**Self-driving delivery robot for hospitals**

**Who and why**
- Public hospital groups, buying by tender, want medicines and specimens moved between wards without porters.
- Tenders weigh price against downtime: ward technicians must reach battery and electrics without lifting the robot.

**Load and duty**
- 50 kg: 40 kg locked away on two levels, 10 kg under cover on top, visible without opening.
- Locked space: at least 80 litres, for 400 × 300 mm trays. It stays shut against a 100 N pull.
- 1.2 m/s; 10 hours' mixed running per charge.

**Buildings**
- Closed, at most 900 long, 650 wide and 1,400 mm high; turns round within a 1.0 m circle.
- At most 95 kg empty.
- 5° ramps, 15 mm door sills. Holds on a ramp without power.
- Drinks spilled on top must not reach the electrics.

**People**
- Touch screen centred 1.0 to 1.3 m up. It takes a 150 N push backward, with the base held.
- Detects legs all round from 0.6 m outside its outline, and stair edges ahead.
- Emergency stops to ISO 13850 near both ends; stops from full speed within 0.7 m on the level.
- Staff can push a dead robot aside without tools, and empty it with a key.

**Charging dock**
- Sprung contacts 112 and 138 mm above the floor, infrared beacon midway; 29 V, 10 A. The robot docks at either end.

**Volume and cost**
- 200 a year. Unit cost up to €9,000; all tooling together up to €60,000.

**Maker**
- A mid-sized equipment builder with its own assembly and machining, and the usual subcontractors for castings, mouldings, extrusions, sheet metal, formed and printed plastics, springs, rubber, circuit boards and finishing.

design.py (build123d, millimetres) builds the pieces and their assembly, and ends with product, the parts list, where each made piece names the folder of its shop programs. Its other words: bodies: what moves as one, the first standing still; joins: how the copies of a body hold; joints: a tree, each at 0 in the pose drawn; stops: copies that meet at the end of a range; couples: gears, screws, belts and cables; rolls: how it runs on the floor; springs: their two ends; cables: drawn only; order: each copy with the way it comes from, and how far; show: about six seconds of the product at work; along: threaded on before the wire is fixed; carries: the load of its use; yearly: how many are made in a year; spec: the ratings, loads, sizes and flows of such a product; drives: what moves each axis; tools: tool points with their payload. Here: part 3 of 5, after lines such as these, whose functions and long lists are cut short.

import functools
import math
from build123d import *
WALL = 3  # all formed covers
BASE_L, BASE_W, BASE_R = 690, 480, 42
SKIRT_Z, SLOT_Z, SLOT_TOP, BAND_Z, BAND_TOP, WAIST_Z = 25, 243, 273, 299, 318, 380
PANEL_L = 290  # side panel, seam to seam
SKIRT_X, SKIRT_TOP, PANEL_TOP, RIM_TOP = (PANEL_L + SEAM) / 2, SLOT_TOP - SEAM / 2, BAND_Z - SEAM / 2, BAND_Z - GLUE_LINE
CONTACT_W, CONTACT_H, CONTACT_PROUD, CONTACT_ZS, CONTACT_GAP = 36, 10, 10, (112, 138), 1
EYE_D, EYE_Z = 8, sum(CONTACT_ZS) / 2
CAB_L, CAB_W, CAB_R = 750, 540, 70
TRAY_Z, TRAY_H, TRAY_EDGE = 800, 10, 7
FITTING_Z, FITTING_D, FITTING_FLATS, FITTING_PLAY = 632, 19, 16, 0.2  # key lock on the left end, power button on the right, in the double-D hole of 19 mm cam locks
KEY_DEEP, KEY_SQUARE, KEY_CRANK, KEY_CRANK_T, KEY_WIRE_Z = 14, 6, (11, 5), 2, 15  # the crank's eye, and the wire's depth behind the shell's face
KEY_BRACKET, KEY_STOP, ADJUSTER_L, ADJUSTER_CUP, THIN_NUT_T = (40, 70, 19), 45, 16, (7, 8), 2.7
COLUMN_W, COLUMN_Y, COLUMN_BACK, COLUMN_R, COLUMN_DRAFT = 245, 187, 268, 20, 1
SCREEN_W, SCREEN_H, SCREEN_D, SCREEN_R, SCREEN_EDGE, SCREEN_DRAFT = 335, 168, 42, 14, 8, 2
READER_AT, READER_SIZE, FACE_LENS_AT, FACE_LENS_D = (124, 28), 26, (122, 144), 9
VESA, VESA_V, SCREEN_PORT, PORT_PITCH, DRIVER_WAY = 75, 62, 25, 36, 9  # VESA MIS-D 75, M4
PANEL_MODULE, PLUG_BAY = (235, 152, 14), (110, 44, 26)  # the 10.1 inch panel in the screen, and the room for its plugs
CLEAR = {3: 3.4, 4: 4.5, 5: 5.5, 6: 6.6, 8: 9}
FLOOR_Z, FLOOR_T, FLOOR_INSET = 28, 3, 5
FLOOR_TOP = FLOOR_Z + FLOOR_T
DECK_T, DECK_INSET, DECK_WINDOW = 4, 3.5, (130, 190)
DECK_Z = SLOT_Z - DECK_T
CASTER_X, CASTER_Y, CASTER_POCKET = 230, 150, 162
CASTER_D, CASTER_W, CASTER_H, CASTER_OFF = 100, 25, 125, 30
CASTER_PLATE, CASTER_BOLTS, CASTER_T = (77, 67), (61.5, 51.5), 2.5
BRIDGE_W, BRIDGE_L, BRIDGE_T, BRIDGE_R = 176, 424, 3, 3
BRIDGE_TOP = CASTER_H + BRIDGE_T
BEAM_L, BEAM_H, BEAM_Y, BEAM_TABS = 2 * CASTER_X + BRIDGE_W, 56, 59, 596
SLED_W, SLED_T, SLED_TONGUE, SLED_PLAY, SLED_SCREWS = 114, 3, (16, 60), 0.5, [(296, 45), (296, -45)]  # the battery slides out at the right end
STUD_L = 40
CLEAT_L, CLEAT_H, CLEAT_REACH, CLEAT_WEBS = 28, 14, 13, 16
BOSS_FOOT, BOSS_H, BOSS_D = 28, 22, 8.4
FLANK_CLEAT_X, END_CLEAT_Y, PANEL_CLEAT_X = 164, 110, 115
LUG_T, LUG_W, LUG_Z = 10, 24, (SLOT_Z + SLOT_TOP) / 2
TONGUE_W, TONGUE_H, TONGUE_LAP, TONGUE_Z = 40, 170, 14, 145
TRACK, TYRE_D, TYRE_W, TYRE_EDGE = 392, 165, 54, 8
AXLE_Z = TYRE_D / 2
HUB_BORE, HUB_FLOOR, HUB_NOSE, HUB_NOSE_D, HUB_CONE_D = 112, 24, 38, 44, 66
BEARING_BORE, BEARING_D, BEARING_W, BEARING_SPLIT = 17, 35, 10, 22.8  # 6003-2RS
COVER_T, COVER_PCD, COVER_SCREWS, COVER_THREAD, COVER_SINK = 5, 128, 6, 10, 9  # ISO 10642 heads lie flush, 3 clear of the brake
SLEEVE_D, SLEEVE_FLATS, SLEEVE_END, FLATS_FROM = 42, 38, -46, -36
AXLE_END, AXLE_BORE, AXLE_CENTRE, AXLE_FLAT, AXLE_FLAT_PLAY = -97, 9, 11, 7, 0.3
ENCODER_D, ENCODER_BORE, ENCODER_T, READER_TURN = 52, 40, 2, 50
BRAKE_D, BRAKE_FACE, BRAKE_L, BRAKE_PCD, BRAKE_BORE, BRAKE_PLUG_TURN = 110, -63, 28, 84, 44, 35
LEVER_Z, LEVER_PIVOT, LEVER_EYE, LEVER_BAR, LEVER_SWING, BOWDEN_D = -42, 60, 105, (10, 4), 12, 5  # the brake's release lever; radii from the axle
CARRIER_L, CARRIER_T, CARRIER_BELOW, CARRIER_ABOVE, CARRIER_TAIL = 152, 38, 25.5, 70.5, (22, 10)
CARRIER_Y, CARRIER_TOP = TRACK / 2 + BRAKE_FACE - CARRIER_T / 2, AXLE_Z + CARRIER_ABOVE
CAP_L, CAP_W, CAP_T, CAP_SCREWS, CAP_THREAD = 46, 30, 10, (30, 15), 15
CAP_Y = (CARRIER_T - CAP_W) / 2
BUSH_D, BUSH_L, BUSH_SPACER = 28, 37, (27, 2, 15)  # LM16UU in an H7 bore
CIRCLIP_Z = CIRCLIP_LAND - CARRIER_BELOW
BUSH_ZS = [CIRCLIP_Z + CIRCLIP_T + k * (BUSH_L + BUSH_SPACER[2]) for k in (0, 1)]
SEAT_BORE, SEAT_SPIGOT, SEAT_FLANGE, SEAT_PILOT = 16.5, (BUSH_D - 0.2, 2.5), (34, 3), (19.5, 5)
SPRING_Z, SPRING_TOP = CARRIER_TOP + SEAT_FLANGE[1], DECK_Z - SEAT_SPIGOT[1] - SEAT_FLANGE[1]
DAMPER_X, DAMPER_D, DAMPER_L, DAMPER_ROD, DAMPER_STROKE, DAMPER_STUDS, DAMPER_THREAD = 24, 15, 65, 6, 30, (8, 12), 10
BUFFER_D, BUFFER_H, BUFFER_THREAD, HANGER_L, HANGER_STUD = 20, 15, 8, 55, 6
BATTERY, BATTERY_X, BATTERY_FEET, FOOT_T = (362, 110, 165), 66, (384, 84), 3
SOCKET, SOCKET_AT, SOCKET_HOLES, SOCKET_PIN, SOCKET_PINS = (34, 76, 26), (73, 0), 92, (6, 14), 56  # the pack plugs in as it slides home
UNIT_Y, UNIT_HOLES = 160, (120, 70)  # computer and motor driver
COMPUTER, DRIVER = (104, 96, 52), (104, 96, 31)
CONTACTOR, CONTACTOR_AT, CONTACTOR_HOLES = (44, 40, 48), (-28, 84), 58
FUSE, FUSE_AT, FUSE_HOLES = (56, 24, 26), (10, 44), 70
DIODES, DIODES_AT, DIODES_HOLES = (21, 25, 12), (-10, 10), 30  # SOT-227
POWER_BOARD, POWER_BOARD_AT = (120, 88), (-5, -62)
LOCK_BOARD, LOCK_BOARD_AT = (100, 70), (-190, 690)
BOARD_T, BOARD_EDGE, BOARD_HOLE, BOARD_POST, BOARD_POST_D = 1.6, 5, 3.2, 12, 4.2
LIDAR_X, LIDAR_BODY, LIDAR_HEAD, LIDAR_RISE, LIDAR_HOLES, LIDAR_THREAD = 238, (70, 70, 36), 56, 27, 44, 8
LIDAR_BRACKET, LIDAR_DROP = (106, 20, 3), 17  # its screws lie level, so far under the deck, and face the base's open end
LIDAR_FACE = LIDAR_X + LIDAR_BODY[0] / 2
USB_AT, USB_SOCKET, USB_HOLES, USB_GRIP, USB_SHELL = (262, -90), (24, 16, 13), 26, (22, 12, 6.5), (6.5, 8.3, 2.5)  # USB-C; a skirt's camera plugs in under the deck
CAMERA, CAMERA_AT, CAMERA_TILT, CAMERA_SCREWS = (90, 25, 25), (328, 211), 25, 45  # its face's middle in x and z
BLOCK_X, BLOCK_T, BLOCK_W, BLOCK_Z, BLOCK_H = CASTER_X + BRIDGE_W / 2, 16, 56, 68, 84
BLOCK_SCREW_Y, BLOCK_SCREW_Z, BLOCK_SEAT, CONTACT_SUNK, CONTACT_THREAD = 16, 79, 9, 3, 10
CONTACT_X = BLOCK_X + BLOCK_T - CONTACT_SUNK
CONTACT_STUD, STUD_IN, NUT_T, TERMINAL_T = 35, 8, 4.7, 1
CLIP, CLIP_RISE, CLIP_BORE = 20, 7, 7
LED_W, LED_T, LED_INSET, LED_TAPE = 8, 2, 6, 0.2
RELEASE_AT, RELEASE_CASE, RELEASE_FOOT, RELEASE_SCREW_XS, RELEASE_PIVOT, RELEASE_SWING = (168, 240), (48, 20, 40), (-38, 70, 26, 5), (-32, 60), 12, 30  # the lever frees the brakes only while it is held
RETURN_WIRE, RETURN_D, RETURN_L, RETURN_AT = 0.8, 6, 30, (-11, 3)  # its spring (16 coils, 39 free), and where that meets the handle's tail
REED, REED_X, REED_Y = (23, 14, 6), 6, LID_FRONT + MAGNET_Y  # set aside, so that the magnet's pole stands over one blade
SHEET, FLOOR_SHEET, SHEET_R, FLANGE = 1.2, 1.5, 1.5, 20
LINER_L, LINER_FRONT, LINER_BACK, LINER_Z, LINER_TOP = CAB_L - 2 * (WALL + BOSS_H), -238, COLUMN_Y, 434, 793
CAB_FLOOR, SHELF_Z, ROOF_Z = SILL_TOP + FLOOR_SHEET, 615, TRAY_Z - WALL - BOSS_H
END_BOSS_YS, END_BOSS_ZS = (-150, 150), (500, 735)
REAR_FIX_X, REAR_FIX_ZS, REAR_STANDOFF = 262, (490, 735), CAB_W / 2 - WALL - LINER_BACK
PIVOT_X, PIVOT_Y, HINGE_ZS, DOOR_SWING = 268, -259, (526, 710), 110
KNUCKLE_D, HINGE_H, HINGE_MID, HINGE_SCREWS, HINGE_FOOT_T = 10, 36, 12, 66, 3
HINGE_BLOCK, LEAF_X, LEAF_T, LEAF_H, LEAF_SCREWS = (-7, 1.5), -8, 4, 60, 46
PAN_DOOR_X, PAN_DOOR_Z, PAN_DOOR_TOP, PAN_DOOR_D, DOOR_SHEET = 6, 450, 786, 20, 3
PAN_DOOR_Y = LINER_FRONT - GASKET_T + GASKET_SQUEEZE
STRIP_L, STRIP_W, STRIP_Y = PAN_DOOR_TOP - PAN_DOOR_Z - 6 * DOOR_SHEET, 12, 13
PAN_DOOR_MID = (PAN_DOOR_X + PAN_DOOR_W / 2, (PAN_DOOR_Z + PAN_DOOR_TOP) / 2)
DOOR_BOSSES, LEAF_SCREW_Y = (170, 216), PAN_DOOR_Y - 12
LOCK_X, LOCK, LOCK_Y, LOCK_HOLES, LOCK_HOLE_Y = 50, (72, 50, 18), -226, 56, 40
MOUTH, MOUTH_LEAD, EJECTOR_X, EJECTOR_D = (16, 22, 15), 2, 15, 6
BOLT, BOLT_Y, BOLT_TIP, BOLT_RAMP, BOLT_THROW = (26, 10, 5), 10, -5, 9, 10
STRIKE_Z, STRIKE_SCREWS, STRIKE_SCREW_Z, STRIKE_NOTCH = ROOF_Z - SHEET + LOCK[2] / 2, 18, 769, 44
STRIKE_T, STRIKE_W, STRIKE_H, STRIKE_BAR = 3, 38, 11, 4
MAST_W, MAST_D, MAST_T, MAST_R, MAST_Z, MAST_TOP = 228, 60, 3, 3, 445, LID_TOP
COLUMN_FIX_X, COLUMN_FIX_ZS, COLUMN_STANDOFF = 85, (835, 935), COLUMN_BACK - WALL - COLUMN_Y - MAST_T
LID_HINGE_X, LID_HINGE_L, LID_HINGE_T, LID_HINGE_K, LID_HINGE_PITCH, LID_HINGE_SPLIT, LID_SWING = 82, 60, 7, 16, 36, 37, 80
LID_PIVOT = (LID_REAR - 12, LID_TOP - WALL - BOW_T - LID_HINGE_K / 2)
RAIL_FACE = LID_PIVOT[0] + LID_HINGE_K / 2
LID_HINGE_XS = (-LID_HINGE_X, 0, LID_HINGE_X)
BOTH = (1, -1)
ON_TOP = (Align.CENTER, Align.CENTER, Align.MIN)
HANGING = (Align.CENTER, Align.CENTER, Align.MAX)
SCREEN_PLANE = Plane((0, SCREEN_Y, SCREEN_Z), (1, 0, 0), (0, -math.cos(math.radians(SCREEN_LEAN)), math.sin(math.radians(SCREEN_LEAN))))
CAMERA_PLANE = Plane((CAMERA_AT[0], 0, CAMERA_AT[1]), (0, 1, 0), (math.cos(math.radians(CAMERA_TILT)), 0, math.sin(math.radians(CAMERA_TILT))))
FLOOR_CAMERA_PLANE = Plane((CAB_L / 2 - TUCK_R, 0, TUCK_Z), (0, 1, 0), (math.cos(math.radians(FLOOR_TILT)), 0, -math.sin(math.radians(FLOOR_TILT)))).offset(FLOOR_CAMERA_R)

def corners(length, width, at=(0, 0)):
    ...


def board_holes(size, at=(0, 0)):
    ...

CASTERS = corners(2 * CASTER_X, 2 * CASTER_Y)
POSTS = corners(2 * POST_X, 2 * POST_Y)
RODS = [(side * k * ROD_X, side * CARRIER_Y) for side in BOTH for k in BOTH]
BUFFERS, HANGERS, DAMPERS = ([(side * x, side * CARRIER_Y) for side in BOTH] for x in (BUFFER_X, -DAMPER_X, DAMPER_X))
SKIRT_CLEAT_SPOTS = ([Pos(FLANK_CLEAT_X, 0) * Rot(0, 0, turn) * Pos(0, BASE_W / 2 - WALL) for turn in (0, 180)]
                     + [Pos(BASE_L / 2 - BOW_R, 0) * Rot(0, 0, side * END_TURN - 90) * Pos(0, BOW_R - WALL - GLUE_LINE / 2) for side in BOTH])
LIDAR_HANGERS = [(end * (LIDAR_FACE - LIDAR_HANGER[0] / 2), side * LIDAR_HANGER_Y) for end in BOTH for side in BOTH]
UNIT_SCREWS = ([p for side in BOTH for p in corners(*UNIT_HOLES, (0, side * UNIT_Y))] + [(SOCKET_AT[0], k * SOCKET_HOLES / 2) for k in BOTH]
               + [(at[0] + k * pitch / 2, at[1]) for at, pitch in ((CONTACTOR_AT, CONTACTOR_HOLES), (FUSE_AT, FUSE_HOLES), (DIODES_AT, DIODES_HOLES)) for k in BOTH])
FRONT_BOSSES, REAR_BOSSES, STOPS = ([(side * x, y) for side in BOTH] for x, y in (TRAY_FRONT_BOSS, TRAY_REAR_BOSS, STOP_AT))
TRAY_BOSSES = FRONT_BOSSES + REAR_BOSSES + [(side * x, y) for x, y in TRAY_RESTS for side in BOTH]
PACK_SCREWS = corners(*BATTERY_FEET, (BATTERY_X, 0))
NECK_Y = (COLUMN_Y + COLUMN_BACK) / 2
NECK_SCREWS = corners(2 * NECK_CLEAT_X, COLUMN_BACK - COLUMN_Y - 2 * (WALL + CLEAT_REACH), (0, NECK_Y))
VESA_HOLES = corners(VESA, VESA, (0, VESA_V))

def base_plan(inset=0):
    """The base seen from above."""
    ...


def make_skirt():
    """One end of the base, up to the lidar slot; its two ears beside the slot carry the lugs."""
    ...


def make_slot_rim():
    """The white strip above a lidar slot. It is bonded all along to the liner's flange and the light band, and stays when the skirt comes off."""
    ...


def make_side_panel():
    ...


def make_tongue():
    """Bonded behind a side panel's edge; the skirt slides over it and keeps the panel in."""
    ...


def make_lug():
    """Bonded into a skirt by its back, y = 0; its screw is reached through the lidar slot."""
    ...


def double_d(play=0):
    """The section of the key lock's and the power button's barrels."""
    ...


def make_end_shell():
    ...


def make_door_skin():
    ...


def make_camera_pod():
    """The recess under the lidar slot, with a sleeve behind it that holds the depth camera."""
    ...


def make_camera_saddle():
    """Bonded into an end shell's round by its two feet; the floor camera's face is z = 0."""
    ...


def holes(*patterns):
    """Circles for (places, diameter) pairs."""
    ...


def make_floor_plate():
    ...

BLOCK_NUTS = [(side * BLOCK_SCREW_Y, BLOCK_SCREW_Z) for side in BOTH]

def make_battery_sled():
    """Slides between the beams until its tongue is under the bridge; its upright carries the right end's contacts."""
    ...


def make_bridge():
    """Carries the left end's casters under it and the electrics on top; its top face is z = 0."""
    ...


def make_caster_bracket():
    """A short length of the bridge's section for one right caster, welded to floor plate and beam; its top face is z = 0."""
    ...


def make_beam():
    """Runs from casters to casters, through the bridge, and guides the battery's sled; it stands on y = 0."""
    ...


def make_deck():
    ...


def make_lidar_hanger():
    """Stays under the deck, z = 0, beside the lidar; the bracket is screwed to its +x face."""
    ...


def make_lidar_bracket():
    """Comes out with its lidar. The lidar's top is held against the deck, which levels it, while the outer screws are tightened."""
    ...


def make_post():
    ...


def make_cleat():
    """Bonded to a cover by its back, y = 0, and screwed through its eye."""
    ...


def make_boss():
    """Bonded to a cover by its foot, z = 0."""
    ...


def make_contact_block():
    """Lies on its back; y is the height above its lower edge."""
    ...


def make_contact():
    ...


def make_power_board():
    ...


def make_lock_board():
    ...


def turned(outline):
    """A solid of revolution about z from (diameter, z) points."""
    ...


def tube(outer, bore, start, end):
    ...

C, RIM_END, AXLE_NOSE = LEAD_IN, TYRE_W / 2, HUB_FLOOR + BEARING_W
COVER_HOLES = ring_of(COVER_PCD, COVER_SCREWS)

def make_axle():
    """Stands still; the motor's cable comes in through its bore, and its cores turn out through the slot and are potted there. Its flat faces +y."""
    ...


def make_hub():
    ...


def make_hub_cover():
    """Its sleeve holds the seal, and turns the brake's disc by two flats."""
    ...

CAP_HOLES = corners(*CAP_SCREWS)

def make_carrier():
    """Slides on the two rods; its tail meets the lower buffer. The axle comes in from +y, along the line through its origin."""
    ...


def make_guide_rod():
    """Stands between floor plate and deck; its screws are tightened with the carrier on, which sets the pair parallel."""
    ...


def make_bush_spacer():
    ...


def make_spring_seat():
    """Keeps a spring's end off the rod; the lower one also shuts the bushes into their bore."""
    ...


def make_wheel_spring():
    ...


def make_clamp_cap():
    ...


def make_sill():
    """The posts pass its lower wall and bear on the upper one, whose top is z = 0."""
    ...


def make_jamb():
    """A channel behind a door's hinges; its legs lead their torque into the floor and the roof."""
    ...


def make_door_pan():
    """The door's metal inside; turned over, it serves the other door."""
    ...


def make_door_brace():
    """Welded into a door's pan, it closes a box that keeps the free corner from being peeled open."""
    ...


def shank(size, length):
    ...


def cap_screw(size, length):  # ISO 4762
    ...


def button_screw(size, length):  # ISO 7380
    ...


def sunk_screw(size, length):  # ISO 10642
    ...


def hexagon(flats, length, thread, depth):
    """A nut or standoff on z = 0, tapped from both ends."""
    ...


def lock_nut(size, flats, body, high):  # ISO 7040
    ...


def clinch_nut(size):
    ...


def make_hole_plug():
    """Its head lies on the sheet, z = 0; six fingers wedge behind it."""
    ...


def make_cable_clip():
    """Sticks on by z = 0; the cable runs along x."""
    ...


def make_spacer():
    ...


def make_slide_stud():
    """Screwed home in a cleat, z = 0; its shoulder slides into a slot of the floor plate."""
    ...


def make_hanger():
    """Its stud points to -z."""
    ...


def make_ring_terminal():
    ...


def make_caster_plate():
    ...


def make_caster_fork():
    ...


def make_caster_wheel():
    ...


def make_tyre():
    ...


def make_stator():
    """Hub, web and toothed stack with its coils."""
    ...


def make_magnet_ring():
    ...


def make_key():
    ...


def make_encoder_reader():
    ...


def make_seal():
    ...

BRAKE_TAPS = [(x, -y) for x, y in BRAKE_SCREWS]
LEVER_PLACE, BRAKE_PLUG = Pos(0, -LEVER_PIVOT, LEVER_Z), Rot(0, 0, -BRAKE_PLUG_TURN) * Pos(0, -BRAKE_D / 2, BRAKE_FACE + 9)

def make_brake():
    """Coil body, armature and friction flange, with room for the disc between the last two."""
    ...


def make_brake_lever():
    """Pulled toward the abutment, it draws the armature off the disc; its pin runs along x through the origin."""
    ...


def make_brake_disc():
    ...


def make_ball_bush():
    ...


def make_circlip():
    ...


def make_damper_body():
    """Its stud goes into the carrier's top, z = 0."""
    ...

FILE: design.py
def make_damper_rod():
    """Its hexagon bears under the deck, z = 0, and its stud points to -z."""
    reach = DECK_Z - CARRIER_TOP - DAMPER_STROKE
    with BuildPart() as rod:
        add(turned([*shank(5, DAMPER_STUDS[1]), (5, 0), (DAMPER_ROD, 0), (DAMPER_ROD, reach), (0, reach)]))
        add(hexagon(10, 3, 5, 3))
    return rod.part


def make_buffer():
    return turned([(0, BUFFER_THREAD), (6, BUFFER_THREAD), (6, 0), (BUFFER_D, 0), (BUFFER_D, BUFFER_H), (0, BUFFER_H)])


# ================================================================ bought: electrics
def footed_box(size, places, screw, foot=2):
    """A case on a flat foot that reaches out to its screws."""
    reach = [2 * max(abs(p[k]) for p in places) + 3 * screw for k in (0, 1)]
    with BuildPart() as case:
        Box(*size, align=ON_TOP)
        fillet(case.edges().filter_by(Axis.Z), 3)
        with BuildSketch():
            RectangleRounded(*reach, 3)
            add(holes((places, CLEAR[screw])), mode=Mode.SUBTRACT)
        extrude(amount=foot)
    return case.part


PLUG_X, PLUG_Z = SOCKET_AT[0] + SOCKET[0] / 2 - CASTER_X, BRIDGE_TOP + SOCKET[2] / 2


def make_battery():
    """With the drawer plug at its left end; the leads of the sled's contacts and dock eye pass through that too."""
    face, z = PLUG_X - BATTERY_X, PLUG_Z - FLOOR_TOP - SLED_T
    with BuildPart() as pack:
        add(footed_box(BATTERY, corners(*BATTERY_FEET), 6, FOOT_T))
        with Locations((face, 0, z)):
            Box(-face - BATTERY[0] / 2, SOCKET[1], SOCKET[2] - 4, align=(Align.MIN, Align.CENTER, Align.CENTER))
        with Locations([Location((face, side * SOCKET_PINS / 2, z), (0, -90, 0)) for side in BOTH]):
            add(turned([(0, 0), (SOCKET_PIN[0], 0), (SOCKET_PIN[0], SOCKET_PIN[1] - 5), (2, SOCKET_PIN[1]), (0, SOCKET_PIN[1])]))
    return pack.part


def make_battery_socket():
    with BuildPart() as socket:
        add(footed_box(SOCKET, [(0, k * SOCKET_HOLES / 2) for k in BOTH], 4))
        with Locations([Location((SOCKET[0] / 2, side * SOCKET_PINS / 2, SOCKET[2] / 2), (0, 90, 0)) for side in BOTH]):
            CounterSinkHole(SOCKET_PIN[0] / 2 + 0.2, SOCKET_PIN[0] / 2 + 1.2, SOCKET_PIN[1] + 1, counter_sink_angle=90)
    return socket.part


def finned_unit(size):
    with BuildPart() as unit:
        add(footed_box(size, corners(*UNIT_HOLES), 4))
        with Locations((-size[0] / 2, 0, size[2])):  # its plugs stand beside the fins
            with Locations([(size[0] - 10 - 7 * k, 0) for k in range(8)]):
                Box(4, size[1], 8, align=HANGING, mode=Mode.SUBTRACT)
    return unit.part


def switchgear(size, places, posts):
    with BuildPart() as unit:
        add(footed_box((*size[:2], size[2] - 6), places, 4))
        with Locations([(x, y, size[2]) for x, y in posts]):
            Cylinder(4, 6, align=HANGING)
    return unit.part


CONTACTOR_POSTS, FUSE_POSTS = [(11, 6), (-11, 6), (0, -11)], [(-18, 0), (18, 0)]
DIODES_POSTS = [(5.5, -7), (-5.5, -7), (5.5, 7)]


def make_lidar():
    """Hangs under the deck, z = 0; its head looks through the slot."""
    with BuildPart() as lidar:
        Box(*LIDAR_BODY, align=HANGING)
        fillet(lidar.edges().filter_by(Axis.Z), 5)
        add(turned([(0, 0), (LIDAR_HEAD, 0), (LIDAR_HEAD, DECK_T + LIDAR_RISE - 2), (LIDAR_HEAD - 4, DECK_T + LIDAR_RISE), (0, DECK_T + LIDAR_RISE)]))
        with Locations([Location((LIDAR_BODY[0] / 2, k * LIDAR_HOLES / 2, -LIDAR_DROP), (0, 90, 0)) for k in BOTH]):
            Hole(1.5, LIDAR_THREAD)
    return lidar.part


def make_camera_socket():
    """Its foot lies on z = 0, its mouth faces +x."""
    with BuildPart() as socket:
        add(footed_box(USB_SOCKET, [(0, k * USB_HOLES / 2) for k in BOTH], 3))
        with BuildSketch(Plane.YZ.offset(USB_SOCKET[0] / 2)):
            with Locations((0, CLIP_RISE)):
                SlotOverall(*USB_SHELL[1:])
        extrude(amount=-USB_SHELL[0], mode=Mode.SUBTRACT)
    return socket.part


def make_camera_plug():
    """In its socket's coordinates."""
    with BuildPart() as plug:
        for (length, *section), way in ((USB_GRIP, 1), (USB_SHELL, -1)):
            with BuildSketch(Plane.YZ.offset(USB_SOCKET[0] / 2)):
                with Locations((0, CLIP_RISE)):
                    SlotOverall(*section)
            extrude(amount=way * length)
    return plug.part


def make_depth_camera():
    with BuildPart() as camera:
        with BuildSketch():
            RectangleRounded(*CAMERA[:2], 10)
        extrude(amount=-CAMERA[2])
        with Locations([Location((k * CAMERA_SCREWS / 2, 0, -CAMERA[2]), (180, 0, 0)) for k in BOTH]):
            Hole(1.5, 5)
    return camera.part


def make_led_strip():
    with BuildPart() as strip:
        with BuildSketch():
            add(base_plan(LED_INSET))
            add(base_plan(LED_INSET + LED_W), mode=Mode.SUBTRACT)
        extrude(amount=-LED_T)
    return strip.part


GLASS_T = 3

def make_screen():
    """Touch panel computer; its glass lies flush in the housing's rim, z = 0."""
    with BuildPart() as screen:
        with Locations((0, SCREEN_H / 2)):
            Box(SCREEN_W - 40, SCREEN_H - 24, SCREEN_D - WALL, align=HANGING)
            Box(*PANEL_MODULE, align=HANGING)
        with Locations((0, VESA_V, WALL - SCREEN_D)):
            Box(*PLUG_BAY, align=ON_TOP, mode=Mode.SUBTRACT)
        with BuildSketch():
            with Locations((0, SCREEN_H / 2)):
                RectangleRounded(SCREEN_W - 2 * WALL - 1.2, SCREEN_H - 2 * WALL - 1.2, SCREEN_R - WALL)
        extrude(amount=-GLASS_T)
        with BuildSketch():
            with Locations(READER_AT):
                RectangleRounded(READER_SIZE, READER_SIZE, 3)
            add(holes(([FACE_LENS_AT], FACE_LENS_D)))
        extrude(amount=-GLASS_T, mode=Mode.SUBTRACT)
        with Locations([Location((x, v, WALL - SCREEN_D), (180, 0, 0)) for x, v in VESA_HOLES]):
            Hole(2, 8)
    return screen.part


def make_fingerprint_reader():
    with BuildPart() as reader:
        with BuildSketch():
            RectangleRounded(READER_SIZE, READER_SIZE, 3)
        extrude(amount=-GLASS_T)
    return reader.part


def panel_unit(bezel, rise, depth):
    """A key lock or button: its bezel stands on the panel, z = 0."""
    with BuildPart() as unit:
        add(turned([(0, 0), (bezel, 0), (bezel, rise - 2), (bezel - 5, rise), (0, rise)]))
        with BuildSketch():
            add(double_d())
        extrude(amount=-depth)
    return unit.part


def make_key_lock():
    with BuildPart() as lock:
        add(panel_unit(28, 13, KEY_DEEP))
        with Locations((0, 0, 13)):
            Box(2, 8, 10, align=HANGING, mode=Mode.SUBTRACT)
        Box(KEY_SQUARE, KEY_SQUARE, KEY_WIRE_Z + KEY_CRANK_T, align=HANGING)
    return lock.part


def make_key_crank():
    """Goes on the lock's square after the nut; 50 deg of the key lower its eye by 10, which draws the wire out of its sheath. Its screw is left out"""
    with BuildPart() as crank:
        with BuildSketch(Plane.XY.offset(-KEY_DEEP)):
            Circle(KEY_SQUARE + 1)
            SlotCenterPoint(Vector(KEY_CRANK) / 2, KEY_CRANK, KEY_SQUARE + 1)
            Rectangle(KEY_SQUARE, KEY_SQUARE, mode=Mode.SUBTRACT)
        extrude(amount=-KEY_CRANK_T)
    return crank.part


def make_cable_adjuster():
    """A hollow screw; the sheath ends in its cup, which stands on z = 0."""
    wide, high = ADJUSTER_CUP
    return turned([(2, -ADJUSTER_L), (5, -ADJUSTER_L), (5, 0), (wide, 0), (wide, high), (4.2, high), (4.2, 2), (2, 2)])


EMERGENCY_STOP_D = 16  # threaded body in the hole
EMERGENCY_STOP_COLLAR = 20  # collar diameter
EMERGENCY_STOP_COLLAR_H = 5  # collar height
EMERGENCY_STOP_HEAD = 30  # mushroom head diameter
EMERGENCY_STOP_HEAD_H = 14  # head height
EMERGENCY_STOP_RISE = 27  # head's top above the panel, without a key
EMERGENCY_STOP_TRAVEL = 4  # travel to the latch
EMERGENCY_STOP_KEY_D = 0  # lock barrel in the head, 0 for twist release
EMERGENCY_STOP_PANEL = 2  # panel thickness that it is drawn for
EMERGENCY_STOP_MAX_PANEL = 3.5  # thickest panel
EMERGENCY_STOP_NUT = 20  # fixing ring diameter
EMERGENCY_STOP_NUT_H = 4  # fixing ring height
EMERGENCY_STOP_DEEP = 28  # depth behind the panel's front, without solder tabs
EMERGENCY_STOP_BLOCK_W = 8.8  # width of one contact block
EMERGENCY_STOP_BLOCK_L = 17.8  # length of the contact blocks
EMERGENCY_STOP_BLOCKS = 2  # contact blocks side by side
EMERGENCY_STOP_SCREW = 0  # head of a terminal screw, turned from behind (0: solder tabs)
EMERGENCY_STOP_TERM_W = 2.8  # solder tab's width (0: screw terminals)
EMERGENCY_STOP_TERM_T = 0.5  # solder tab's thickness
EMERGENCY_STOP_TERM_L = 6  # solder tab's length


def make_emergency_stop_body():
    with BuildPart() as body:
        Cylinder(EMERGENCY_STOP_COLLAR / 2, EMERGENCY_STOP_COLLAR_H, align=(Align.CENTER, Align.CENTER, Align.MIN))
        fillet(body.edges().group_by(Axis.Z)[-1], 1.2)
        Cylinder(EMERGENCY_STOP_D / 2, EMERGENCY_STOP_MAX_PANEL + EMERGENCY_STOP_NUT_H + 2, rotation=(180, 0, 0), align=(Align.CENTER, Align.CENTER, Align.MIN))
        with Locations((0, 0, EMERGENCY_STOP_COLLAR_H)):
            Cylinder(0.41 * EMERGENCY_STOP_D + 0.15, 2 * EMERGENCY_STOP_TRAVEL + 2, mode=Mode.SUBTRACT)  # the head's stem slides here
    return body.part


def make_emergency_stop_head():
    with BuildPart() as head:
        with Locations((0, 0, EMERGENCY_STOP_RISE - EMERGENCY_STOP_HEAD_H / 2)):
            Cylinder(EMERGENCY_STOP_HEAD / 2, EMERGENCY_STOP_HEAD_H)
        fillet(head.edges().group_by(Axis.Z)[-1], 0.5 * EMERGENCY_STOP_HEAD_H)
        fillet(head.edges().group_by(Axis.Z)[0], 1.5)
        with Locations((0, 0, EMERGENCY_STOP_COLLAR_H - 0.8)):
            Cylinder(0.41 * EMERGENCY_STOP_D, EMERGENCY_STOP_RISE - EMERGENCY_STOP_COLLAR_H - 2, align=(Align.CENTER, Align.CENTER, Align.MIN))
        if EMERGENCY_STOP_KEY_D:
            with Locations((0, 0, EMERGENCY_STOP_RISE - 1)):
                Cylinder(EMERGENCY_STOP_KEY_D / 2, 5, align=(Align.CENTER, Align.CENTER, Align.MIN))
            with Locations((0, 0, EMERGENCY_STOP_RISE + 4)):
                Box(2, 0.55 * EMERGENCY_STOP_KEY_D, 6, mode=Mode.SUBTRACT)  # keyway
        else:
            with BuildSketch(Plane.XY.offset(EMERGENCY_STOP_RISE)):  # arrows that show the way to turn
                for a in (0, 120, 240):
                    SlotArc(CenterArc((0, 0), 0.19 * EMERGENCY_STOP_HEAD, a, 60), 0.035 * EMERGENCY_STOP_HEAD)
                    with Locations(Location((0.19 * EMERGENCY_STOP_HEAD * math.cos(math.radians(a)), 0.19 * EMERGENCY_STOP_HEAD * math.sin(math.radians(a)), 0), (0, 0, a + 30))):
                        RegularPolygon(0.07 * EMERGENCY_STOP_HEAD, 3)
            extrude(amount=-0.7, mode=Mode.SUBTRACT)
    return head.part


def make_emergency_stop_nut():
    with BuildPart() as nut:
        with Locations((0, 0, -EMERGENCY_STOP_PANEL - EMERGENCY_STOP_NUT_H / 2)):
            Cylinder(EMERGENCY_STOP_NUT / 2, EMERGENCY_STOP_NUT_H)
            with PolarLocations(EMERGENCY_STOP_NUT / 2, 12):
                Cylinder(0.05 * EMERGENCY_STOP_NUT, EMERGENCY_STOP_NUT_H, mode=Mode.SUBTRACT)
            Cylinder(EMERGENCY_STOP_D / 2, EMERGENCY_STOP_NUT_H, mode=Mode.SUBTRACT)
    return nut.part


def make_emergency_stop_contacts():
    top = -EMERGENCY_STOP_MAX_PANEL - EMERGENCY_STOP_NUT_H - 2
    with BuildPart() as contacts:
        with Locations((0, 0, top - 3)):
            Box(EMERGENCY_STOP_COLLAR, EMERGENCY_STOP_COLLAR, 6)  # coupling on the body's end
        fillet(contacts.edges().filter_by(Axis.Z), 2)
        with Locations((0, 0, (top - 6 - EMERGENCY_STOP_DEEP) / 2)):
            with GridLocations(EMERGENCY_STOP_BLOCK_W, 0, EMERGENCY_STOP_BLOCKS, 1):
                Box(EMERGENCY_STOP_BLOCK_W - 0.3, EMERGENCY_STOP_BLOCK_L, EMERGENCY_STOP_DEEP + top - 6)
        if EMERGENCY_STOP_SCREW:
            with GridLocations(EMERGENCY_STOP_BLOCK_W, EMERGENCY_STOP_BLOCK_L, EMERGENCY_STOP_BLOCKS, 2):
                with Locations((0, 0, 8 - EMERGENCY_STOP_DEEP)):
                    Box(4.5, 12, 4.5, mode=Mode.SUBTRACT)  # the wire goes in at the block's end
            with GridLocations(EMERGENCY_STOP_BLOCK_W, EMERGENCY_STOP_BLOCK_L - 10, EMERGENCY_STOP_BLOCKS, 2):
                with Locations((0, 0, -EMERGENCY_STOP_DEEP)):
                    Cylinder(EMERGENCY_STOP_SCREW / 2 + 0.5, 6, mode=Mode.SUBTRACT)
                with Locations((0, 0, 2.2 - EMERGENCY_STOP_DEEP)):
                    Cylinder(EMERGENCY_STOP_SCREW / 2, 2.4)  # terminal screw, sunk
                with Locations((0, 0, 1 - EMERGENCY_STOP_DEEP)):
                    Box(EMERGENCY_STOP_SCREW, 1, 1.6, mode=Mode.SUBTRACT)
        else:
            with Locations((0, 0, -EMERGENCY_STOP_DEEP - EMERGENCY_STOP_TERM_L / 2)):
                with GridLocations(EMERGENCY_STOP_BLOCK_W, EMERGENCY_STOP_BLOCK_L - 1.6 * EMERGENCY_STOP_TERM_W, EMERGENCY_STOP_BLOCKS, 2):
                    Box(EMERGENCY_STOP_TERM_W, EMERGENCY_STOP_TERM_T, EMERGENCY_STOP_TERM_L)
    return contacts.part


def make_lid_switch():
    with BuildPart() as switch:
        Box(*REED, align=HANGING)
        fillet(switch.edges().filter_by(Axis.Z), 2)
    return switch.part


HANDLE_T, HANDLE_W, HANDLE_L, HANDLE_CRANK, HANDLE_TAIL, HANDLE_PIP = 6, 14, 92, 19, (-16, 5), 2.5
TAIL_STOP = RELEASE_PIVOT + HANDLE_TAIL[0] * math.sin(math.radians(RELEASE_SWING)) + HANDLE_TAIL[1] * math.cos(math.radians(RELEASE_SWING))


def make_release_case():
    """Its flange lies on the tray, z = 0; the cables' abutments, the spring's pocket and the switch hang below."""
    start, end, wide, thick = RELEASE_FOOT
    with BuildPart() as case:
        with BuildSketch():
            with Locations(((start + end) / 2, 0)):
                RectangleRounded(end - start, wide, 4)
        extrude(amount=thick)
        with BuildSketch():
            RectangleRounded(*RELEASE_CASE[:2], 4)
        extrude(amount=-RELEASE_CASE[2])
        with Locations([(HANDLE_TAIL[0] / 3, side * (HANDLE_W / 2 + 2.2), thick) for side in BOTH]):  # the fork
            Box(-2 * HANDLE_TAIL[0], 4, 2 * (RELEASE_PIVOT - thick) + 3, align=ON_TOP)
        with Locations((RETURN_AT[0] - 2, 0)):  # the tail lands here, far short of the crank's dead centre
            Box(HANDLE_W, HANDLE_W + 2, TAIL_STOP, align=ON_TOP)
        with Locations((RETURN_AT[0], 0, RELEASE_PIVOT + RETURN_AT[1])):
            Hole(RETURN_D / 2 + 0.75, RETURN_L)
        with Locations(Location((0, 0, RELEASE_PIVOT), (90, 0, 0))):
            Cylinder(1.5, HANDLE_W + 2)
        with Locations((end / 2, 0, thick)):  # the handle's rest
            Box(HANDLE_T, HANDLE_W, RELEASE_PIVOT - HANDLE_T / 2 - thick, align=ON_TOP)
        with Locations([(HANDLE_CRANK, side * HANDLE_W / 4, thick) for side in BOTH]):
            Hole(BOWDEN_D / 2 + 0.25)
        with Locations([(x, 0, thick) for x in RELEASE_SCREW_XS]):
            Hole(2, thick)
    return case.part


def make_release_handle():
    """Held up, it pulls both brakes' cables; let go, its spring and the brakes' own throw it back; its pin runs along y through the origin."""
    half, rise = HANDLE_T / 2, 7
    with BuildPart() as handle:
        with BuildSketch(Plane.XZ):
            Polygon((0, -half), (HANDLE_L - 30, -half), (HANDLE_L - 20, rise - half), (HANDLE_L, rise - half), (HANDLE_L, rise + half), (HANDLE_L - 22, rise + half), (HANDLE_L - 32, half), (0, half), align=None)
            x, z = HANDLE_TAIL
            Polygon((half, 0), (half, z + half), (x, z + half), (x, z), (-half, z), (-half, 0), align=None)
            Circle(half)
            Circle(1.53, mode=Mode.SUBTRACT)
        extrude(amount=HANDLE_W / 2, both=True)
        with Locations((RETURN_AT[0], 0, RETURN_AT[1] + math.sqrt(HANDLE_PIP**2 - (RETURN_D / 2 - RETURN_WIRE) ** 2))):  # a ball seat in the spring's end
            Sphere(HANDLE_PIP)
    return handle.part


# ================================================================ bought: hinges and locks
def make_door_hinge_frame():
    """The pin runs along z through the origin; the foot is screwed to the jamb from the front."""
    (left, right), foot = HINGE_BLOCK, LINER_FRONT - PIVOT_Y
    with BuildPart() as frame:
        with Locations((left, 0)):
            Box(right - left, foot, HINGE_H, align=(Align.MIN, Align.MIN, Align.CENTER))
        Cylinder(KNUCKLE_D / 2, HINGE_H)
        Box(2 * KNUCKLE_D, KNUCKLE_D + 0.6, HINGE_MID + 0.2, mode=Mode.SUBTRACT)
        Cylinder(2.5, HINGE_H)
        with BuildSketch(Plane.XZ.offset(-foot)):
            with Locations(((left + right) / 2, 0)):
                SlotCenterToCenter(HINGE_SCREWS, right - left, rotation=90)
            add(holes(([((left + right) / 2, k * HINGE_SCREWS / 2) for k in BOTH], CLEAR[4])), mode=Mode.SUBTRACT)
        extrude(amount=HINGE_FOOT_T)
    return frame.part


def make_door_hinge_leaf():
    with BuildPart() as leaf:
        with BuildSketch():
            Circle(KNUCKLE_D / 2)
            Rectangle(-LEAF_X, 8, align=(Align.MAX, Align.CENTER))
            with Locations(Rot(0, 0, -DOOR_SWING) * Pos(HINGE_BLOCK[1], 0)):  # this lug meets the frame when the door is wide open
                Rectangle(3, 8, align=(Align.MIN, Align.MIN))
            Circle(2.55, mode=Mode.SUBTRACT)
        extrude(amount=HINGE_MID / 2, both=True)
        with Locations((LEAF_X, 3)):
            Box(LEAF_T, 20, LEAF_H, align=(Align.MAX, Align.CENTER, Align.CENTER))
        with Locations([Location((LEAF_X, LEAF_SCREW_Y - PIVOT_Y, k * LEAF_SCREWS / 2), (0, 90, 0)) for k in BOTH]):
            Hole(CLEAR[4] / 2, LEAF_T)
    return leaf.part


def make_door_strip():
    """Brush pile on a door's meeting edge; its tips just meet the other door's."""
    with BuildPart() as strip:
        with BuildSketch():
            with Locations((0, -STRIP_Y)):
                Polygon((0, 2), (0, -2), (PAN_DOOR_X - 1, -2), (PAN_DOOR_X - 1, -STRIP_W / 2), (PAN_DOOR_X, -STRIP_W / 2), (PAN_DOOR_X, STRIP_W / 2), (PAN_DOOR_X - 1, STRIP_W / 2), (PAN_DOOR_X - 1, 2), align=None)
        extrude(amount=STRIP_L / 2, both=True)
    return strip.part


def make_lock():
    """The strike enters its mouth along y, beside the ejector pin; turned over, it serves the other door."""
    wide, deep, high = MOUTH
    with BuildPart() as lock:
        Box(*LOCK, align=(Align.CENTER, Align.MIN, Align.CENTER))
        with BuildSketch():
            half = [(wide / 2 + MOUTH_LEAD, 0), (wide / 2, MOUTH_LEAD), (wide / 2, deep)]
            Polygon(*half, *[(-x, y) for x, y in reversed(half)], align=None)
        extrude(amount=high / 2, both=True, mode=Mode.SUBTRACT)
        with Locations((BOLT_TIP, BOLT_Y)):
            Box(BOLT[0] + BOLT_THROW, BOLT[1] + 0.1, BOLT[2] + 0.1, align=(Align.MIN, Align.CENTER, Align.CENTER), mode=Mode.SUBTRACT)
        with Locations(Location((EJECTOR_X, 0), (90, 0, 0))):
            Cylinder(EJECTOR_D / 2, LOCK_Y - PAN_DOOR_Y - STRIKE_T, align=ON_TOP)
        with Locations([(k * LOCK_HOLES / 2, LOCK_HOLE_Y) for k in BOTH]):
            Hole(2)
    return lock.part


def make_lock_bolt():
    """Its ramp lies right across the strike's way, so that the door latches on a push."""
    with BuildPart() as bolt:
        with Locations((BOLT_TIP, BOLT_Y)):
            Box(*BOLT, align=(Align.MIN, Align.CENTER, Align.CENTER))
        chamfer(bolt.edges().filter_by(Axis.Z).group_by(Axis.X)[0].sort_by(Axis.Y)[0], BOLT_RAMP)
    return bolt.part


def make_strike():
    """In the right lock's coordinates."""
    face, catch = PAN_DOOR_Y - LOCK_Y, BOLT_Y + BOLT[1] / 2 + 0.2
    with BuildPart() as strike:
        with Locations((0, face, STRIKE_H / 2)):
            Box(STRIKE_W, STRIKE_T, STRIKE_Z - STRIKE_SCREW_Z + STRIKE_H - 1, align=(Align.CENTER, Align.MIN, Align.MAX))
            Box(STRIKE_T, catch + STRIKE_BAR - face, STRIKE_H, align=(Align.CENTER, Align.MIN, Align.MAX))
        chamfer(strike.edges().filter_by(Axis.Z).group_by(Axis.Y)[-1], STRIKE_T / 3)
        with Locations((0, catch)):
            Box(STRIKE_T, BOLT[1] + 2, BOLT[2] + 2, align=(Align.CENTER, Align.MAX, Align.CENTER), mode=Mode.SUBTRACT)
        with Locations([Location((k * STRIKE_SCREWS / 2, face, STRIKE_SCREW_Z - STRIKE_Z), (90, 0, 0)) for k in BOTH]):
            Hole(1.5, STRIKE_T)
    return strike.part


def lid_hinge_leaf(side, low, high):
    """A leaf of a 60 x 60 torque hinge, lying on z = 0; its barrel reaches from low to high along the pin."""
    inner, half = LID_HINGE_K / 2 + 0.3, LID_HINGE_L / 2
    with BuildPart() as leaf:
        with Locations((side * (half + inner) / 2, 0)):
            Box(half - inner, LID_HINGE_L, LID_HINGE_T, align=ON_TOP)
        fillet(leaf.edges().filter_by(Axis.Z).sort_by(lambda e: side * e.center().X)[-2:], 3)
        with Locations((side * inner / 2, (low + high) / 2)):
            Box(inner, high - low, LID_HINGE_T, align=ON_TOP)
        with Locations(Location((0, (low + high) / 2, LID_HINGE_K / 2), (90, 0, 0))):
            Cylinder(LID_HINGE_K / 2, high - low)
            Hole(LID_HINGE_K / 4 + 0.02)
        if side < 0:  # the pin is fast in the fixed leaf
            with Locations(Location((0, 0, LID_HINGE_K / 2), (90, 0, 0))):
                Cylinder(LID_HINGE_K / 4, LID_HINGE_L)
            with Locations(Location((0, (low + high) / 2, LID_HINGE_K / 2), (90, 0, 0))):
                Cylinder(LID_HINGE_K / 2, high - low)
        with Locations([(side * LID_HINGE_PITCH / 2, k * LID_HINGE_PITCH / 2, LID_HINGE_T) for k in BOTH]):
            CounterSinkHole(3.2, 6.75, counter_sink_angle=90)
    return leaf.part


# ================================================================ places
def seat(point, way):
    """Where a screw's head bears, and the way that the head faces."""
    return Location(Plane(point, z_dir=way))


UP, DOWN, FRONT, REAR = (0, 0, 1), (0, 0, -1), (0, -1, 0), (0, 1, 0)
HALVES = [Location(), Rot(0, 0, 180)]  # the right end and the far side, then the left end and the near side
BRIDGE, SLED = Pos(-CASTER_X, 0, BRIDGE_TOP), Pos(0, 0, FLOOR_TOP)
CASTER_PLACES = [Pos(x, y, CASTER_H) * Rot(0, 0, 180) for x, y in CASTERS]
CARRIERS = [half * Pos(0, CARRIER_Y, AXLE_Z) for half in HALVES]
GUIDES = [Pos(x, y, AXLE_Z) for x, y in RODS]
LIDAR_BRACKETS = [half * Location(Plane.YZ.offset(LIDAR_FACE)) * Pos(0, DECK_Z - LIDAR_DROP) for half in HALVES]
USB_PLACES = [Location(Plane((end * USB_AT[0], USB_AT[1], DECK_Z), (end, 0, 0), DOWN)) for end in BOTH]
WHEELS = [half * Pos(0, TRACK / 2, AXLE_Z) * Rot(-90, 0, 0) for half in HALVES]
BEARINGS = [wheel * Pos(0, 0, z) for wheel in WHEELS for z in (HUB_FLOOR, -AXLE_NOSE)]
BLOCKS = [half * Location(Plane.YZ.offset(BLOCK_X)) * Pos(0, BLOCK_Z) for half in HALVES]
CONTACT_SPOTS = [block * Pos(0, z - BLOCK_Z) for block in BLOCKS for z in CONTACT_ZS]
CAMERAS = [half * Location(plane) for plane in (CAMERA_PLANE, FLOOR_CAMERA_PLANE) for half in HALVES]
POWER_PLACE = BRIDGE * Pos(*POWER_BOARD_AT, BOARD_POST - BRIDGE_T) * Rot(0, 0, 180)
LOCK_BOARD_PLACE = Location(Plane((LOCK_BOARD_AT[0], LINER_BACK - SHEET + BOARD_POST, LOCK_BOARD_AT[1]), (-1, 0, 0), REAR))
SKIRT_CLEATS = [half * Pos(0, 0, FLOOR_TOP) * spot for half in HALVES for spot in SKIRT_CLEAT_SPOTS]
LUG_SEATS = [half * Location(Plane((SKIRT_X, side * (BASE_W / 2 - WALL), LUG_Z), (0, 0, -side), (1, 0, 0))) for half in HALVES for side in BOTH]
LUG_CLEATS = [LUG_SEATS[k] * Rot(0, 180, 0) for k in (0, 3, 1, 2)]  # two on each side panel
PANEL_CLEATS = [half * Pos(side * PANEL_CLEAT_X, BASE_W / 2 - WALL, FLOOR_TOP) for half in HALVES for side in BOTH]
TONGUES = [half * Location(Plane((side * (PANEL_L / 2 + TONGUE_LAP - TONGUE_W / 2), BASE_W / 2 - WALL, TONGUE_Z), (1, 0, 0), FRONT)) for half in HALVES for side in BOTH]
UNIT_FIXES = [BRIDGE * Pos(x, y) for x, y in UNIT_SCREWS]
NECK_CLEATS = [Pos(x, y, MAST_TOP) * Rot(0, 0, 0 if y > NECK_Y else 180) * Pos(0, CLEAT_REACH) for x, y in NECK_SCREWS]
DOORS = [Location(), Pos(0, 0, 2 * PAN_DOOR_MID[1]) * Rot(0, 180, 0)]  # right, and left: the same pieces turned over
DOOR_PANS = [door * Location(Plane((PAN_DOOR_MID[0], PAN_DOOR_Y, PAN_DOOR_MID[1]), (1, 0, 0), FRONT)) for door in DOORS]
DOOR_HINGES = [door * Pos(PIVOT_X, PIVOT_Y, z) for door in DOORS for z in HINGE_ZS]
STRIKES = [Pos(side * LOCK_X, LOCK_Y, STRIKE_Z) for side in BOTH]
LOCKS = [STRIKES[0], STRIKES[1] * Rot(0, 180, 0)]
BOSSES = ([seat((end * (CAB_L / 2 - WALL), y, z), (-end, 0, 0)) for end in BOTH for y in END_BOSS_YS for z in END_BOSS_ZS]
          + [pan * seat((x, y, DOOR_SHEET + BOSS_H), DOWN) for pan in DOOR_PANS for x, y in corners(*DOOR_BOSSES)]
          + [seat((x, y, TRAY_Z - WALL), DOWN) for x, y in TRAY_BOSSES])
BOSS_SHEETS = [SHEET] * 8 + [DOOR_SHEET] * 8 + [SHEET] * 4
FITTINGS = [Location(Plane((end * CAB_L / 2, 0, FITTING_Z), (0, end, 0), (end, 0, 0))) for end in BOTH]
BOWDEN_X = KEY_WIRE_Z - CAB_L / 2
SHEATH_STOP = Pos(BOWDEN_X, -KEY_CRANK[0], FITTING_Z + KEY_STOP)
ADJUSTER = SHEATH_STOP * Pos(0, 0, ADJUSTER_L / 2 - FLOOR_SHEET)
LID_HINGES = [Location(Plane((x, RAIL_FACE, LID_PIVOT[1]), UP, FRONT)) for x in LID_HINGE_XS]
FOLDED = Pos(0, 0, LID_HINGE_K / 2) * Rot(0, -90, 0) * Pos(0, 0, -LID_HINGE_K / 2)
SCREEN = Location(SCREEN_PLANE)
STOP_PLACES, RELEASE = [Pos(x, y, TRAY_Z) for x, y in STOPS], Pos(*RELEASE_AT, TRAY_Z)
RETURN_SEAT = RELEASE * Pos(RETURN_AT[0], 0, RELEASE_PIVOT + RETURN_AT[1] - RETURN_L)
SENSOR_LANES, SENSOR_CLIP_X = (-20, -42, 2), 125  # the right lidar's and camera's leads, above the battery's way
MOTOR_LANE, BRAKE_LANE, CLIP_X, TRUNK_LANE, MAST_LANES, ROOF_LANES = 76, 136, -92, -181.5, (-40, 40), (-175, -195)
CLIPS = ([Plane((CLIP_X, side * y, DECK_Z), (1, 0, 0), DOWN) for y in (MOTOR_LANE, BRAKE_LANE) for side in BOTH]
         + [Plane((x, y, ROOF_Z), REAR, UP) for x, y in zip(ROOF_LANES, (150, 120))] + [Plane((TRUNK_LANE, LINER_BACK, 540), UP, REAR)]
         + [Plane((x, COLUMN_Y + MAST_T, 810), UP, REAR) for x in MAST_LANES] + [Plane((SENSOR_CLIP_X, y, DECK_Z), (1, 0, 0), DOWN) for y in SENSOR_LANES])

if __name__ == "__main__":
    post, cleat, lug, boss, beam, sill = make_post(), make_cleat(), make_lug(), make_boss(), make_beam(), make_sill()
    skirt, side_panel, camera_pod, saddle, contact_block, contact = make_skirt(), make_side_panel(), make_camera_pod(), make_camera_saddle(), make_contact_block(), make_contact()
    axle, hub, hub_cover, carrier, clamp_cap = make_axle(), make_hub(), make_hub_cover(), make_carrier(), make_clamp_cap()
    caster_bracket, guide_rod, bush_spacer, spring_seat, wheel_spring, brake_lever = make_caster_bracket(), make_guide_rod(), make_bush_spacer(), make_spring_seat(), make_wheel_spring(), make_brake_lever()
    ball_bush, circlip, damper_body, damper_rod = make_ball_bush(), make_circlip(), make_damper_body(), make_damper_rod()
    slot_rim, lidar_hanger, lidar_bracket, camera_socket, camera_plug = make_slot_rim(), make_lidar_hanger(), make_lidar_bracket(), make_camera_socket(), make_camera_plug()
    end_shell, door_skin, door_pan, door_brace, jamb, tongue = make_end_shell(), make_door_skin(), make_door_pan(), make_door_brace(), make_jamb(), make_tongue()
    caster_plate, caster_fork, caster_wheel, caster_nut = make_caster_plate(), make_caster_fork(), make_caster_wheel(), lock_nut(8, 13, 6.8, 9.2)
    tyre, stator, magnet_ring, key, reader, seal, brake, brake_disc = make_tyre(), make_stator(), make_magnet_ring(), make_key(), make_encoder_reader(), make_seal(), make_brake(), make_brake_disc()
    inner_ring, outer_ring = tube(BEARING_SPLIT, BEARING_BORE, 0, BEARING_W), tube(BEARING_D, BEARING_SPLIT + 0.05, 0, BEARING_W)
    encoder_ring = tube(ENCODER_D, ENCODER_BORE, HUB_FLOOR - ENCODER_T, HUB_FLOOR)
    buffer, hanger, slide_stud = make_buffer(), make_hanger(), make_slide_stud()
    caster_stud, wall_stud, mast_nut = tube(8, 0, 0, 16), tube(5, 0, 0, 12), lock_nut(5, 8, 4.7, 6.2)
    stop_button, stop_head, stop_nut, stop_contacts = make_emergency_stop_body(), make_emergency_stop_head(), make_emergency_stop_nut(), make_emergency_stop_contacts()
    lidar, depth_camera, dock_eye, ring_terminal, spacer = make_lidar(), make_depth_camera(), tube(EYE_D, 0, 0, BASE_L / 2 - BLOCK_X), make_ring_terminal(), make_spacer()
    stud, board_post, fitting_nut = tube(8, 0, -STUD_L, 0), tube(BOARD_POST_D, 3, 0, BOARD_POST), hexagon(22, 3, FITTING_D, 3)
    pack_stud, pack_nut, contact_stud, contact_nut = tube(6, 0, 0, 15), lock_nut(6, 10, 5.2, 7), tube(5, 0, -CONTACT_STUD, 0), hexagon(8, NUT_T, 5, NUT_T)
    hole_plug, cable_clip, door_strip = make_hole_plug(), make_cable_clip(), make_door_strip()
    rear_standoff, column_standoff = hexagon(8, REAR_STANDOFF, 5, 14), hexagon(8, COLUMN_STANDOFF, 5, 14)
    hinge_frame, hinge_leaf, lock, lock_bolt, strike = make_door_hinge_frame(), make_door_hinge_leaf(), make_lock(), make_lock_bolt(), make_strike()
    split_at = LID_HINGE_SPLIT - LID_HINGE_L / 2
    fixed_leaf, moving_leaf = lid_hinge_leaf(-1, -LID_HINGE_L / 2, split_at), lid_hinge_leaf(1, split_at + 0.2, LID_HINGE_L / 2)

    assembly = Compound(children=[
        Pos(0, 0, FLOOR_Z) * make_floor_plate(),  # Floor plate-1
        *[seat((x, y, FLOOR_Z), DOWN) * clinch_nut(5) for x, y in SLED_SCREWS],  # Sled nut
        BRIDGE * make_bridge(),  # Bridge-1
        *[place * seat((0, 0, -BRIDGE_T), DOWN) * clinch_nut(4) for place in UNIT_FIXES],  # Unit nut

        *[seat((end * (BLOCK_X - sheet), y, z), (-end, 0, 0)) * clinch_nut(5) for end, sheet in ((1, SLED_T), (-1, BRIDGE_T)) for y, z in BLOCK_NUTS],  # Block nut
        *[Pos(0, side * BEAM_Y + BRIDGE_T / 2, FLOOR_TOP) * Rot(90, 0, 0) * beam for side in BOTH],  # Beam
        *[Pos(CASTER_X, 0, BRIDGE_TOP) * half * caster_bracket for half in HALVES],  # Caster bracket
        *[place * caster_plate for place in CASTER_PLACES],  # Caster plate
        *[place * caster_fork for place in CASTER_PLACES],  # Caster fork
        *[place * caster_wheel for place in CASTER_PLACES],  # Caster wheel
        *[place * seat((x, y, BRIDGE_T), DOWN) * caster_stud for place in CASTER_PLACES for x, y in corners(*CASTER_BOLTS)],  # Caster stud
        *[place * Pos(x, y, -CASTER_T) * Rot(180, 0, 0) * caster_nut for place in CASTER_PLACES for x, y in corners(*CASTER_BOLTS)],  # Caster nut
        *[Pos(x, y, FLOOR_TOP) * guide_rod for x, y in RODS],  # Guide rod
        *[seat((x, y, z), way) * button_screw(8, 20) for z, way in ((FLOOR_Z, DOWN), (SLOT_Z, UP)) for x, y in RODS],  # Rod screw
        *[seat((x, y, z), way) * buffer for spots, z, way in ((BUFFERS, FLOOR_TOP, UP), (HANGERS, DECK_Z - HANGER_L, DOWN)) for x, y in spots],  # Buffer
        *[Pos(x, y, DECK_Z - HANGER_L) * hanger for x, y in HANGERS],  # Buffer hanger
        *[seat((x, y, z), way) * button_screw(6, 10) for spots, z, way in ((BUFFERS, FLOOR_Z, DOWN), (HANGERS, SLOT_Z, UP)) for x, y in spots],  # Buffer screw
        *[place * carrier for place in CARRIERS],  # Wheel carrier
        *[place * Pos(0, 0, CIRCLIP_Z) * circlip for place in GUIDES],  # Bush circlip
        *[place * Pos(0, 0, z) * ball_bush for z in BUSH_ZS for place in GUIDES],  # Ball bush
        *[place * Pos(0, 0, BUSH_ZS[0] + BUSH_L) * bush_spacer for place in GUIDES],  # Bush spacer
        *[seat((x, y, z), way) * spring_seat for z, way in ((CARRIER_TOP, UP), (DECK_Z - SEAT_SPIGOT[1], DOWN)) for x, y in RODS],  # Spring seat
        *[Pos(x, y, SPRING_Z) * wheel_spring for x, y in RODS],  # Wheel spring
        *[Pos(x, y, CARRIER_TOP) * damper_body for x, y in DAMPERS],  # Damper body
        *[seat((x, y, DECK_Z), DOWN) * damper_rod for x, y in DAMPERS],  # Damper rod
        *[Pos(x, y, SLOT_Z) * mast_nut for x, y in DAMPERS],  # Damper nut
        *[place * Pos(0, CAP_Y, -AXLE_FLAT - CAP_T) * clamp_cap for place in CARRIERS],  # Clamp cap
        *[place * seat((x, y + CAP_Y, -AXLE_FLAT - CAP_T), DOWN) * cap_screw(6, 20) for place in CARRIERS for x, y in CAP_HOLES],  # Clamp screw
        *[place * axle for place in WHEELS],  # Axle
        *[place * key for place in WHEELS],  # Key
        *[place * stator for place in WHEELS],  # Stator
        *[place * reader for place in WHEELS],  # Encoder reader
        *[place * inner_ring for place in BEARINGS],  # Bearing inner ring
        *[place * outer_ring for place in BEARINGS],  # Bearing outer ring
        *[place * hub for place in WHEELS],  # Hub
        *[place * magnet_ring for place in WHEELS],  # Magnet ring
        *[place * encoder_ring for place in WHEELS],  # Encoder ring
        *[place * tyre for place in WHEELS],  # Tyre
        *[place * hub_cover for place in WHEELS],  # Hub cover
        *[place * Pos(0, 0, SLEEVE_END + 1) * seal for place in WHEELS],  # Shaft seal
        *[place * seat((x, y, -RIM_END - COVER_T), DOWN) * sunk_screw(4, 12) for place in WHEELS for x, y in COVER_HOLES],  # Cover screw
        *[place * brake for place in WHEELS],  # Brake
        *[place * brake_disc for place in WHEELS],  # Brake disc
        *[place * LEVER_PLACE * brake_lever for place in WHEELS],  # Brake lever
        *[place * seat((x, y, BRAKE_FACE - CARRIER_T), DOWN) * cap_screw(4, 45) for place in WHEELS for x, y in BRAKE_TAPS],  # Brake screw
        *[Pos(x, y, z) * post for z in (FLOOR_TOP, SLOT_Z) for x, y in POSTS],  # Post
        *[seat((x, y, z), way) * button_screw(8, 20) for z, way in ((FLOOR_Z, DOWN), (CAB_FLOOR, UP)) for x, y in POSTS],  # Post screw
        *[Pos(x, y, (DECK_Z + SLOT_Z + STUD_L) / 2) * stud for x, y in POSTS],  # Stud
        SLED * make_battery_sled(),  # Battery sled-1
        SLED * Pos(BATTERY_X, 0, SLED_T) * make_battery(),  # Battery-1
        *[SLED * Pos(x, y) * pack_stud for x, y in PACK_SCREWS],  # Battery stud
        *[SLED * Pos(x, y, SLED_T + FOOT_T) * pack_nut for x, y in PACK_SCREWS],  # Battery nut
        *[SLED * Pos(x, y, SLED_T) * cap_screw(5, 10) for x, y in SLED_SCREWS],  # Battery screw
        BRIDGE * Pos(*SOCKET_AT) * make_battery_socket(),  # Battery socket-1
        BRIDGE * Pos(0, UNIT_Y) * finned_unit(DRIVER),  # Motor driver-1
        BRIDGE * Pos(0, -UNIT_Y) * finned_unit(COMPUTER),  # Computer-1
        BRIDGE * Pos(*CONTACTOR_AT) * switchgear(CONTACTOR, [(k * CONTACTOR_HOLES / 2, 0) for k in BOTH], CONTACTOR_POSTS),  # Contactor-1
        BRIDGE * Pos(*FUSE_AT) * switchgear(FUSE, [(k * FUSE_HOLES / 2, 0) for k in BOTH], FUSE_POSTS),  # Fuse holder-1
        BRIDGE * Pos(*DIODES_AT) * switchgear(DIODES, [(k * DIODES_HOLES / 2, 0) for k in BOTH], DIODES_POSTS),  # Charge diodes-1
        *[place * Pos(0, 0, 2) * cap_screw(4, 8) for place in UNIT_FIXES],  # Unit screw
        POWER_PLACE * make_power_board(),  # Power board-1
        LOCK_BOARD_PLACE * make_lock_board(),  # Lock board-1
        *[place * Pos(x, y, -BOARD_POST) * board_post for place, size in ((POWER_PLACE, POWER_BOARD), (LOCK_BOARD_PLACE, LOCK_BOARD)) for x, y in board_holes(size)],  # Board post
        *[place * Pos(x, y, BOARD_T) * button_screw(3, 6) for place, size in ((POWER_PLACE, POWER_BOARD), (LOCK_BOARD_PLACE, LOCK_BOARD)) for x, y in board_holes(size)],  # Board screw
        *[place * contact_block for place in BLOCKS],  # Contact block
        *[place * Pos(0, 0, CONTACT_X - BLOCK_X) * contact for place in CONTACT_SPOTS],  # Charging contact
        *[place * Pos(0, 0, -NUT_T) * Rot(180, 0, 0) * ring_terminal for place in CONTACT_SPOTS],  # Ring terminal
        *[place * Pos(0, 0, CONTACT_X - BLOCK_X + STUD_IN) * contact_stud for place in CONTACT_SPOTS],  # Contact stud
        *[place * Pos(0, 0, z) * contact_nut for z in (-NUT_T, -2 * NUT_T - TERMINAL_T) for place in CONTACT_SPOTS],  # Contact nut
        *[place * Pos(0, EYE_Z - BLOCK_Z) * dock_eye for place in BLOCKS],  # Dock eye
        *[place * Pos(0, EYE_Z - BLOCK_Z, BLOCK_T) * hexagon(13, 4, EYE_D, 4) for place in BLOCKS],  # Eye nut
        *[place * Pos(side * BLOCK_SCREW_Y, BLOCK_SCREW_Z - BLOCK_Z, BLOCK_SEAT) * cap_screw(5, 16) for place in BLOCKS for side in BOTH],  # Block screw
        Pos(0, 0, DECK_Z) * make_deck(),  # Deck-1
        *[half * Pos(LIDAR_X, 0, DECK_Z) * lidar for half in HALVES],  # Lidar
        *[Pos(x, y, DECK_Z) * HALVES[x < 0] * lidar_hanger for x, y in LIDAR_HANGERS],  # Lidar hanger
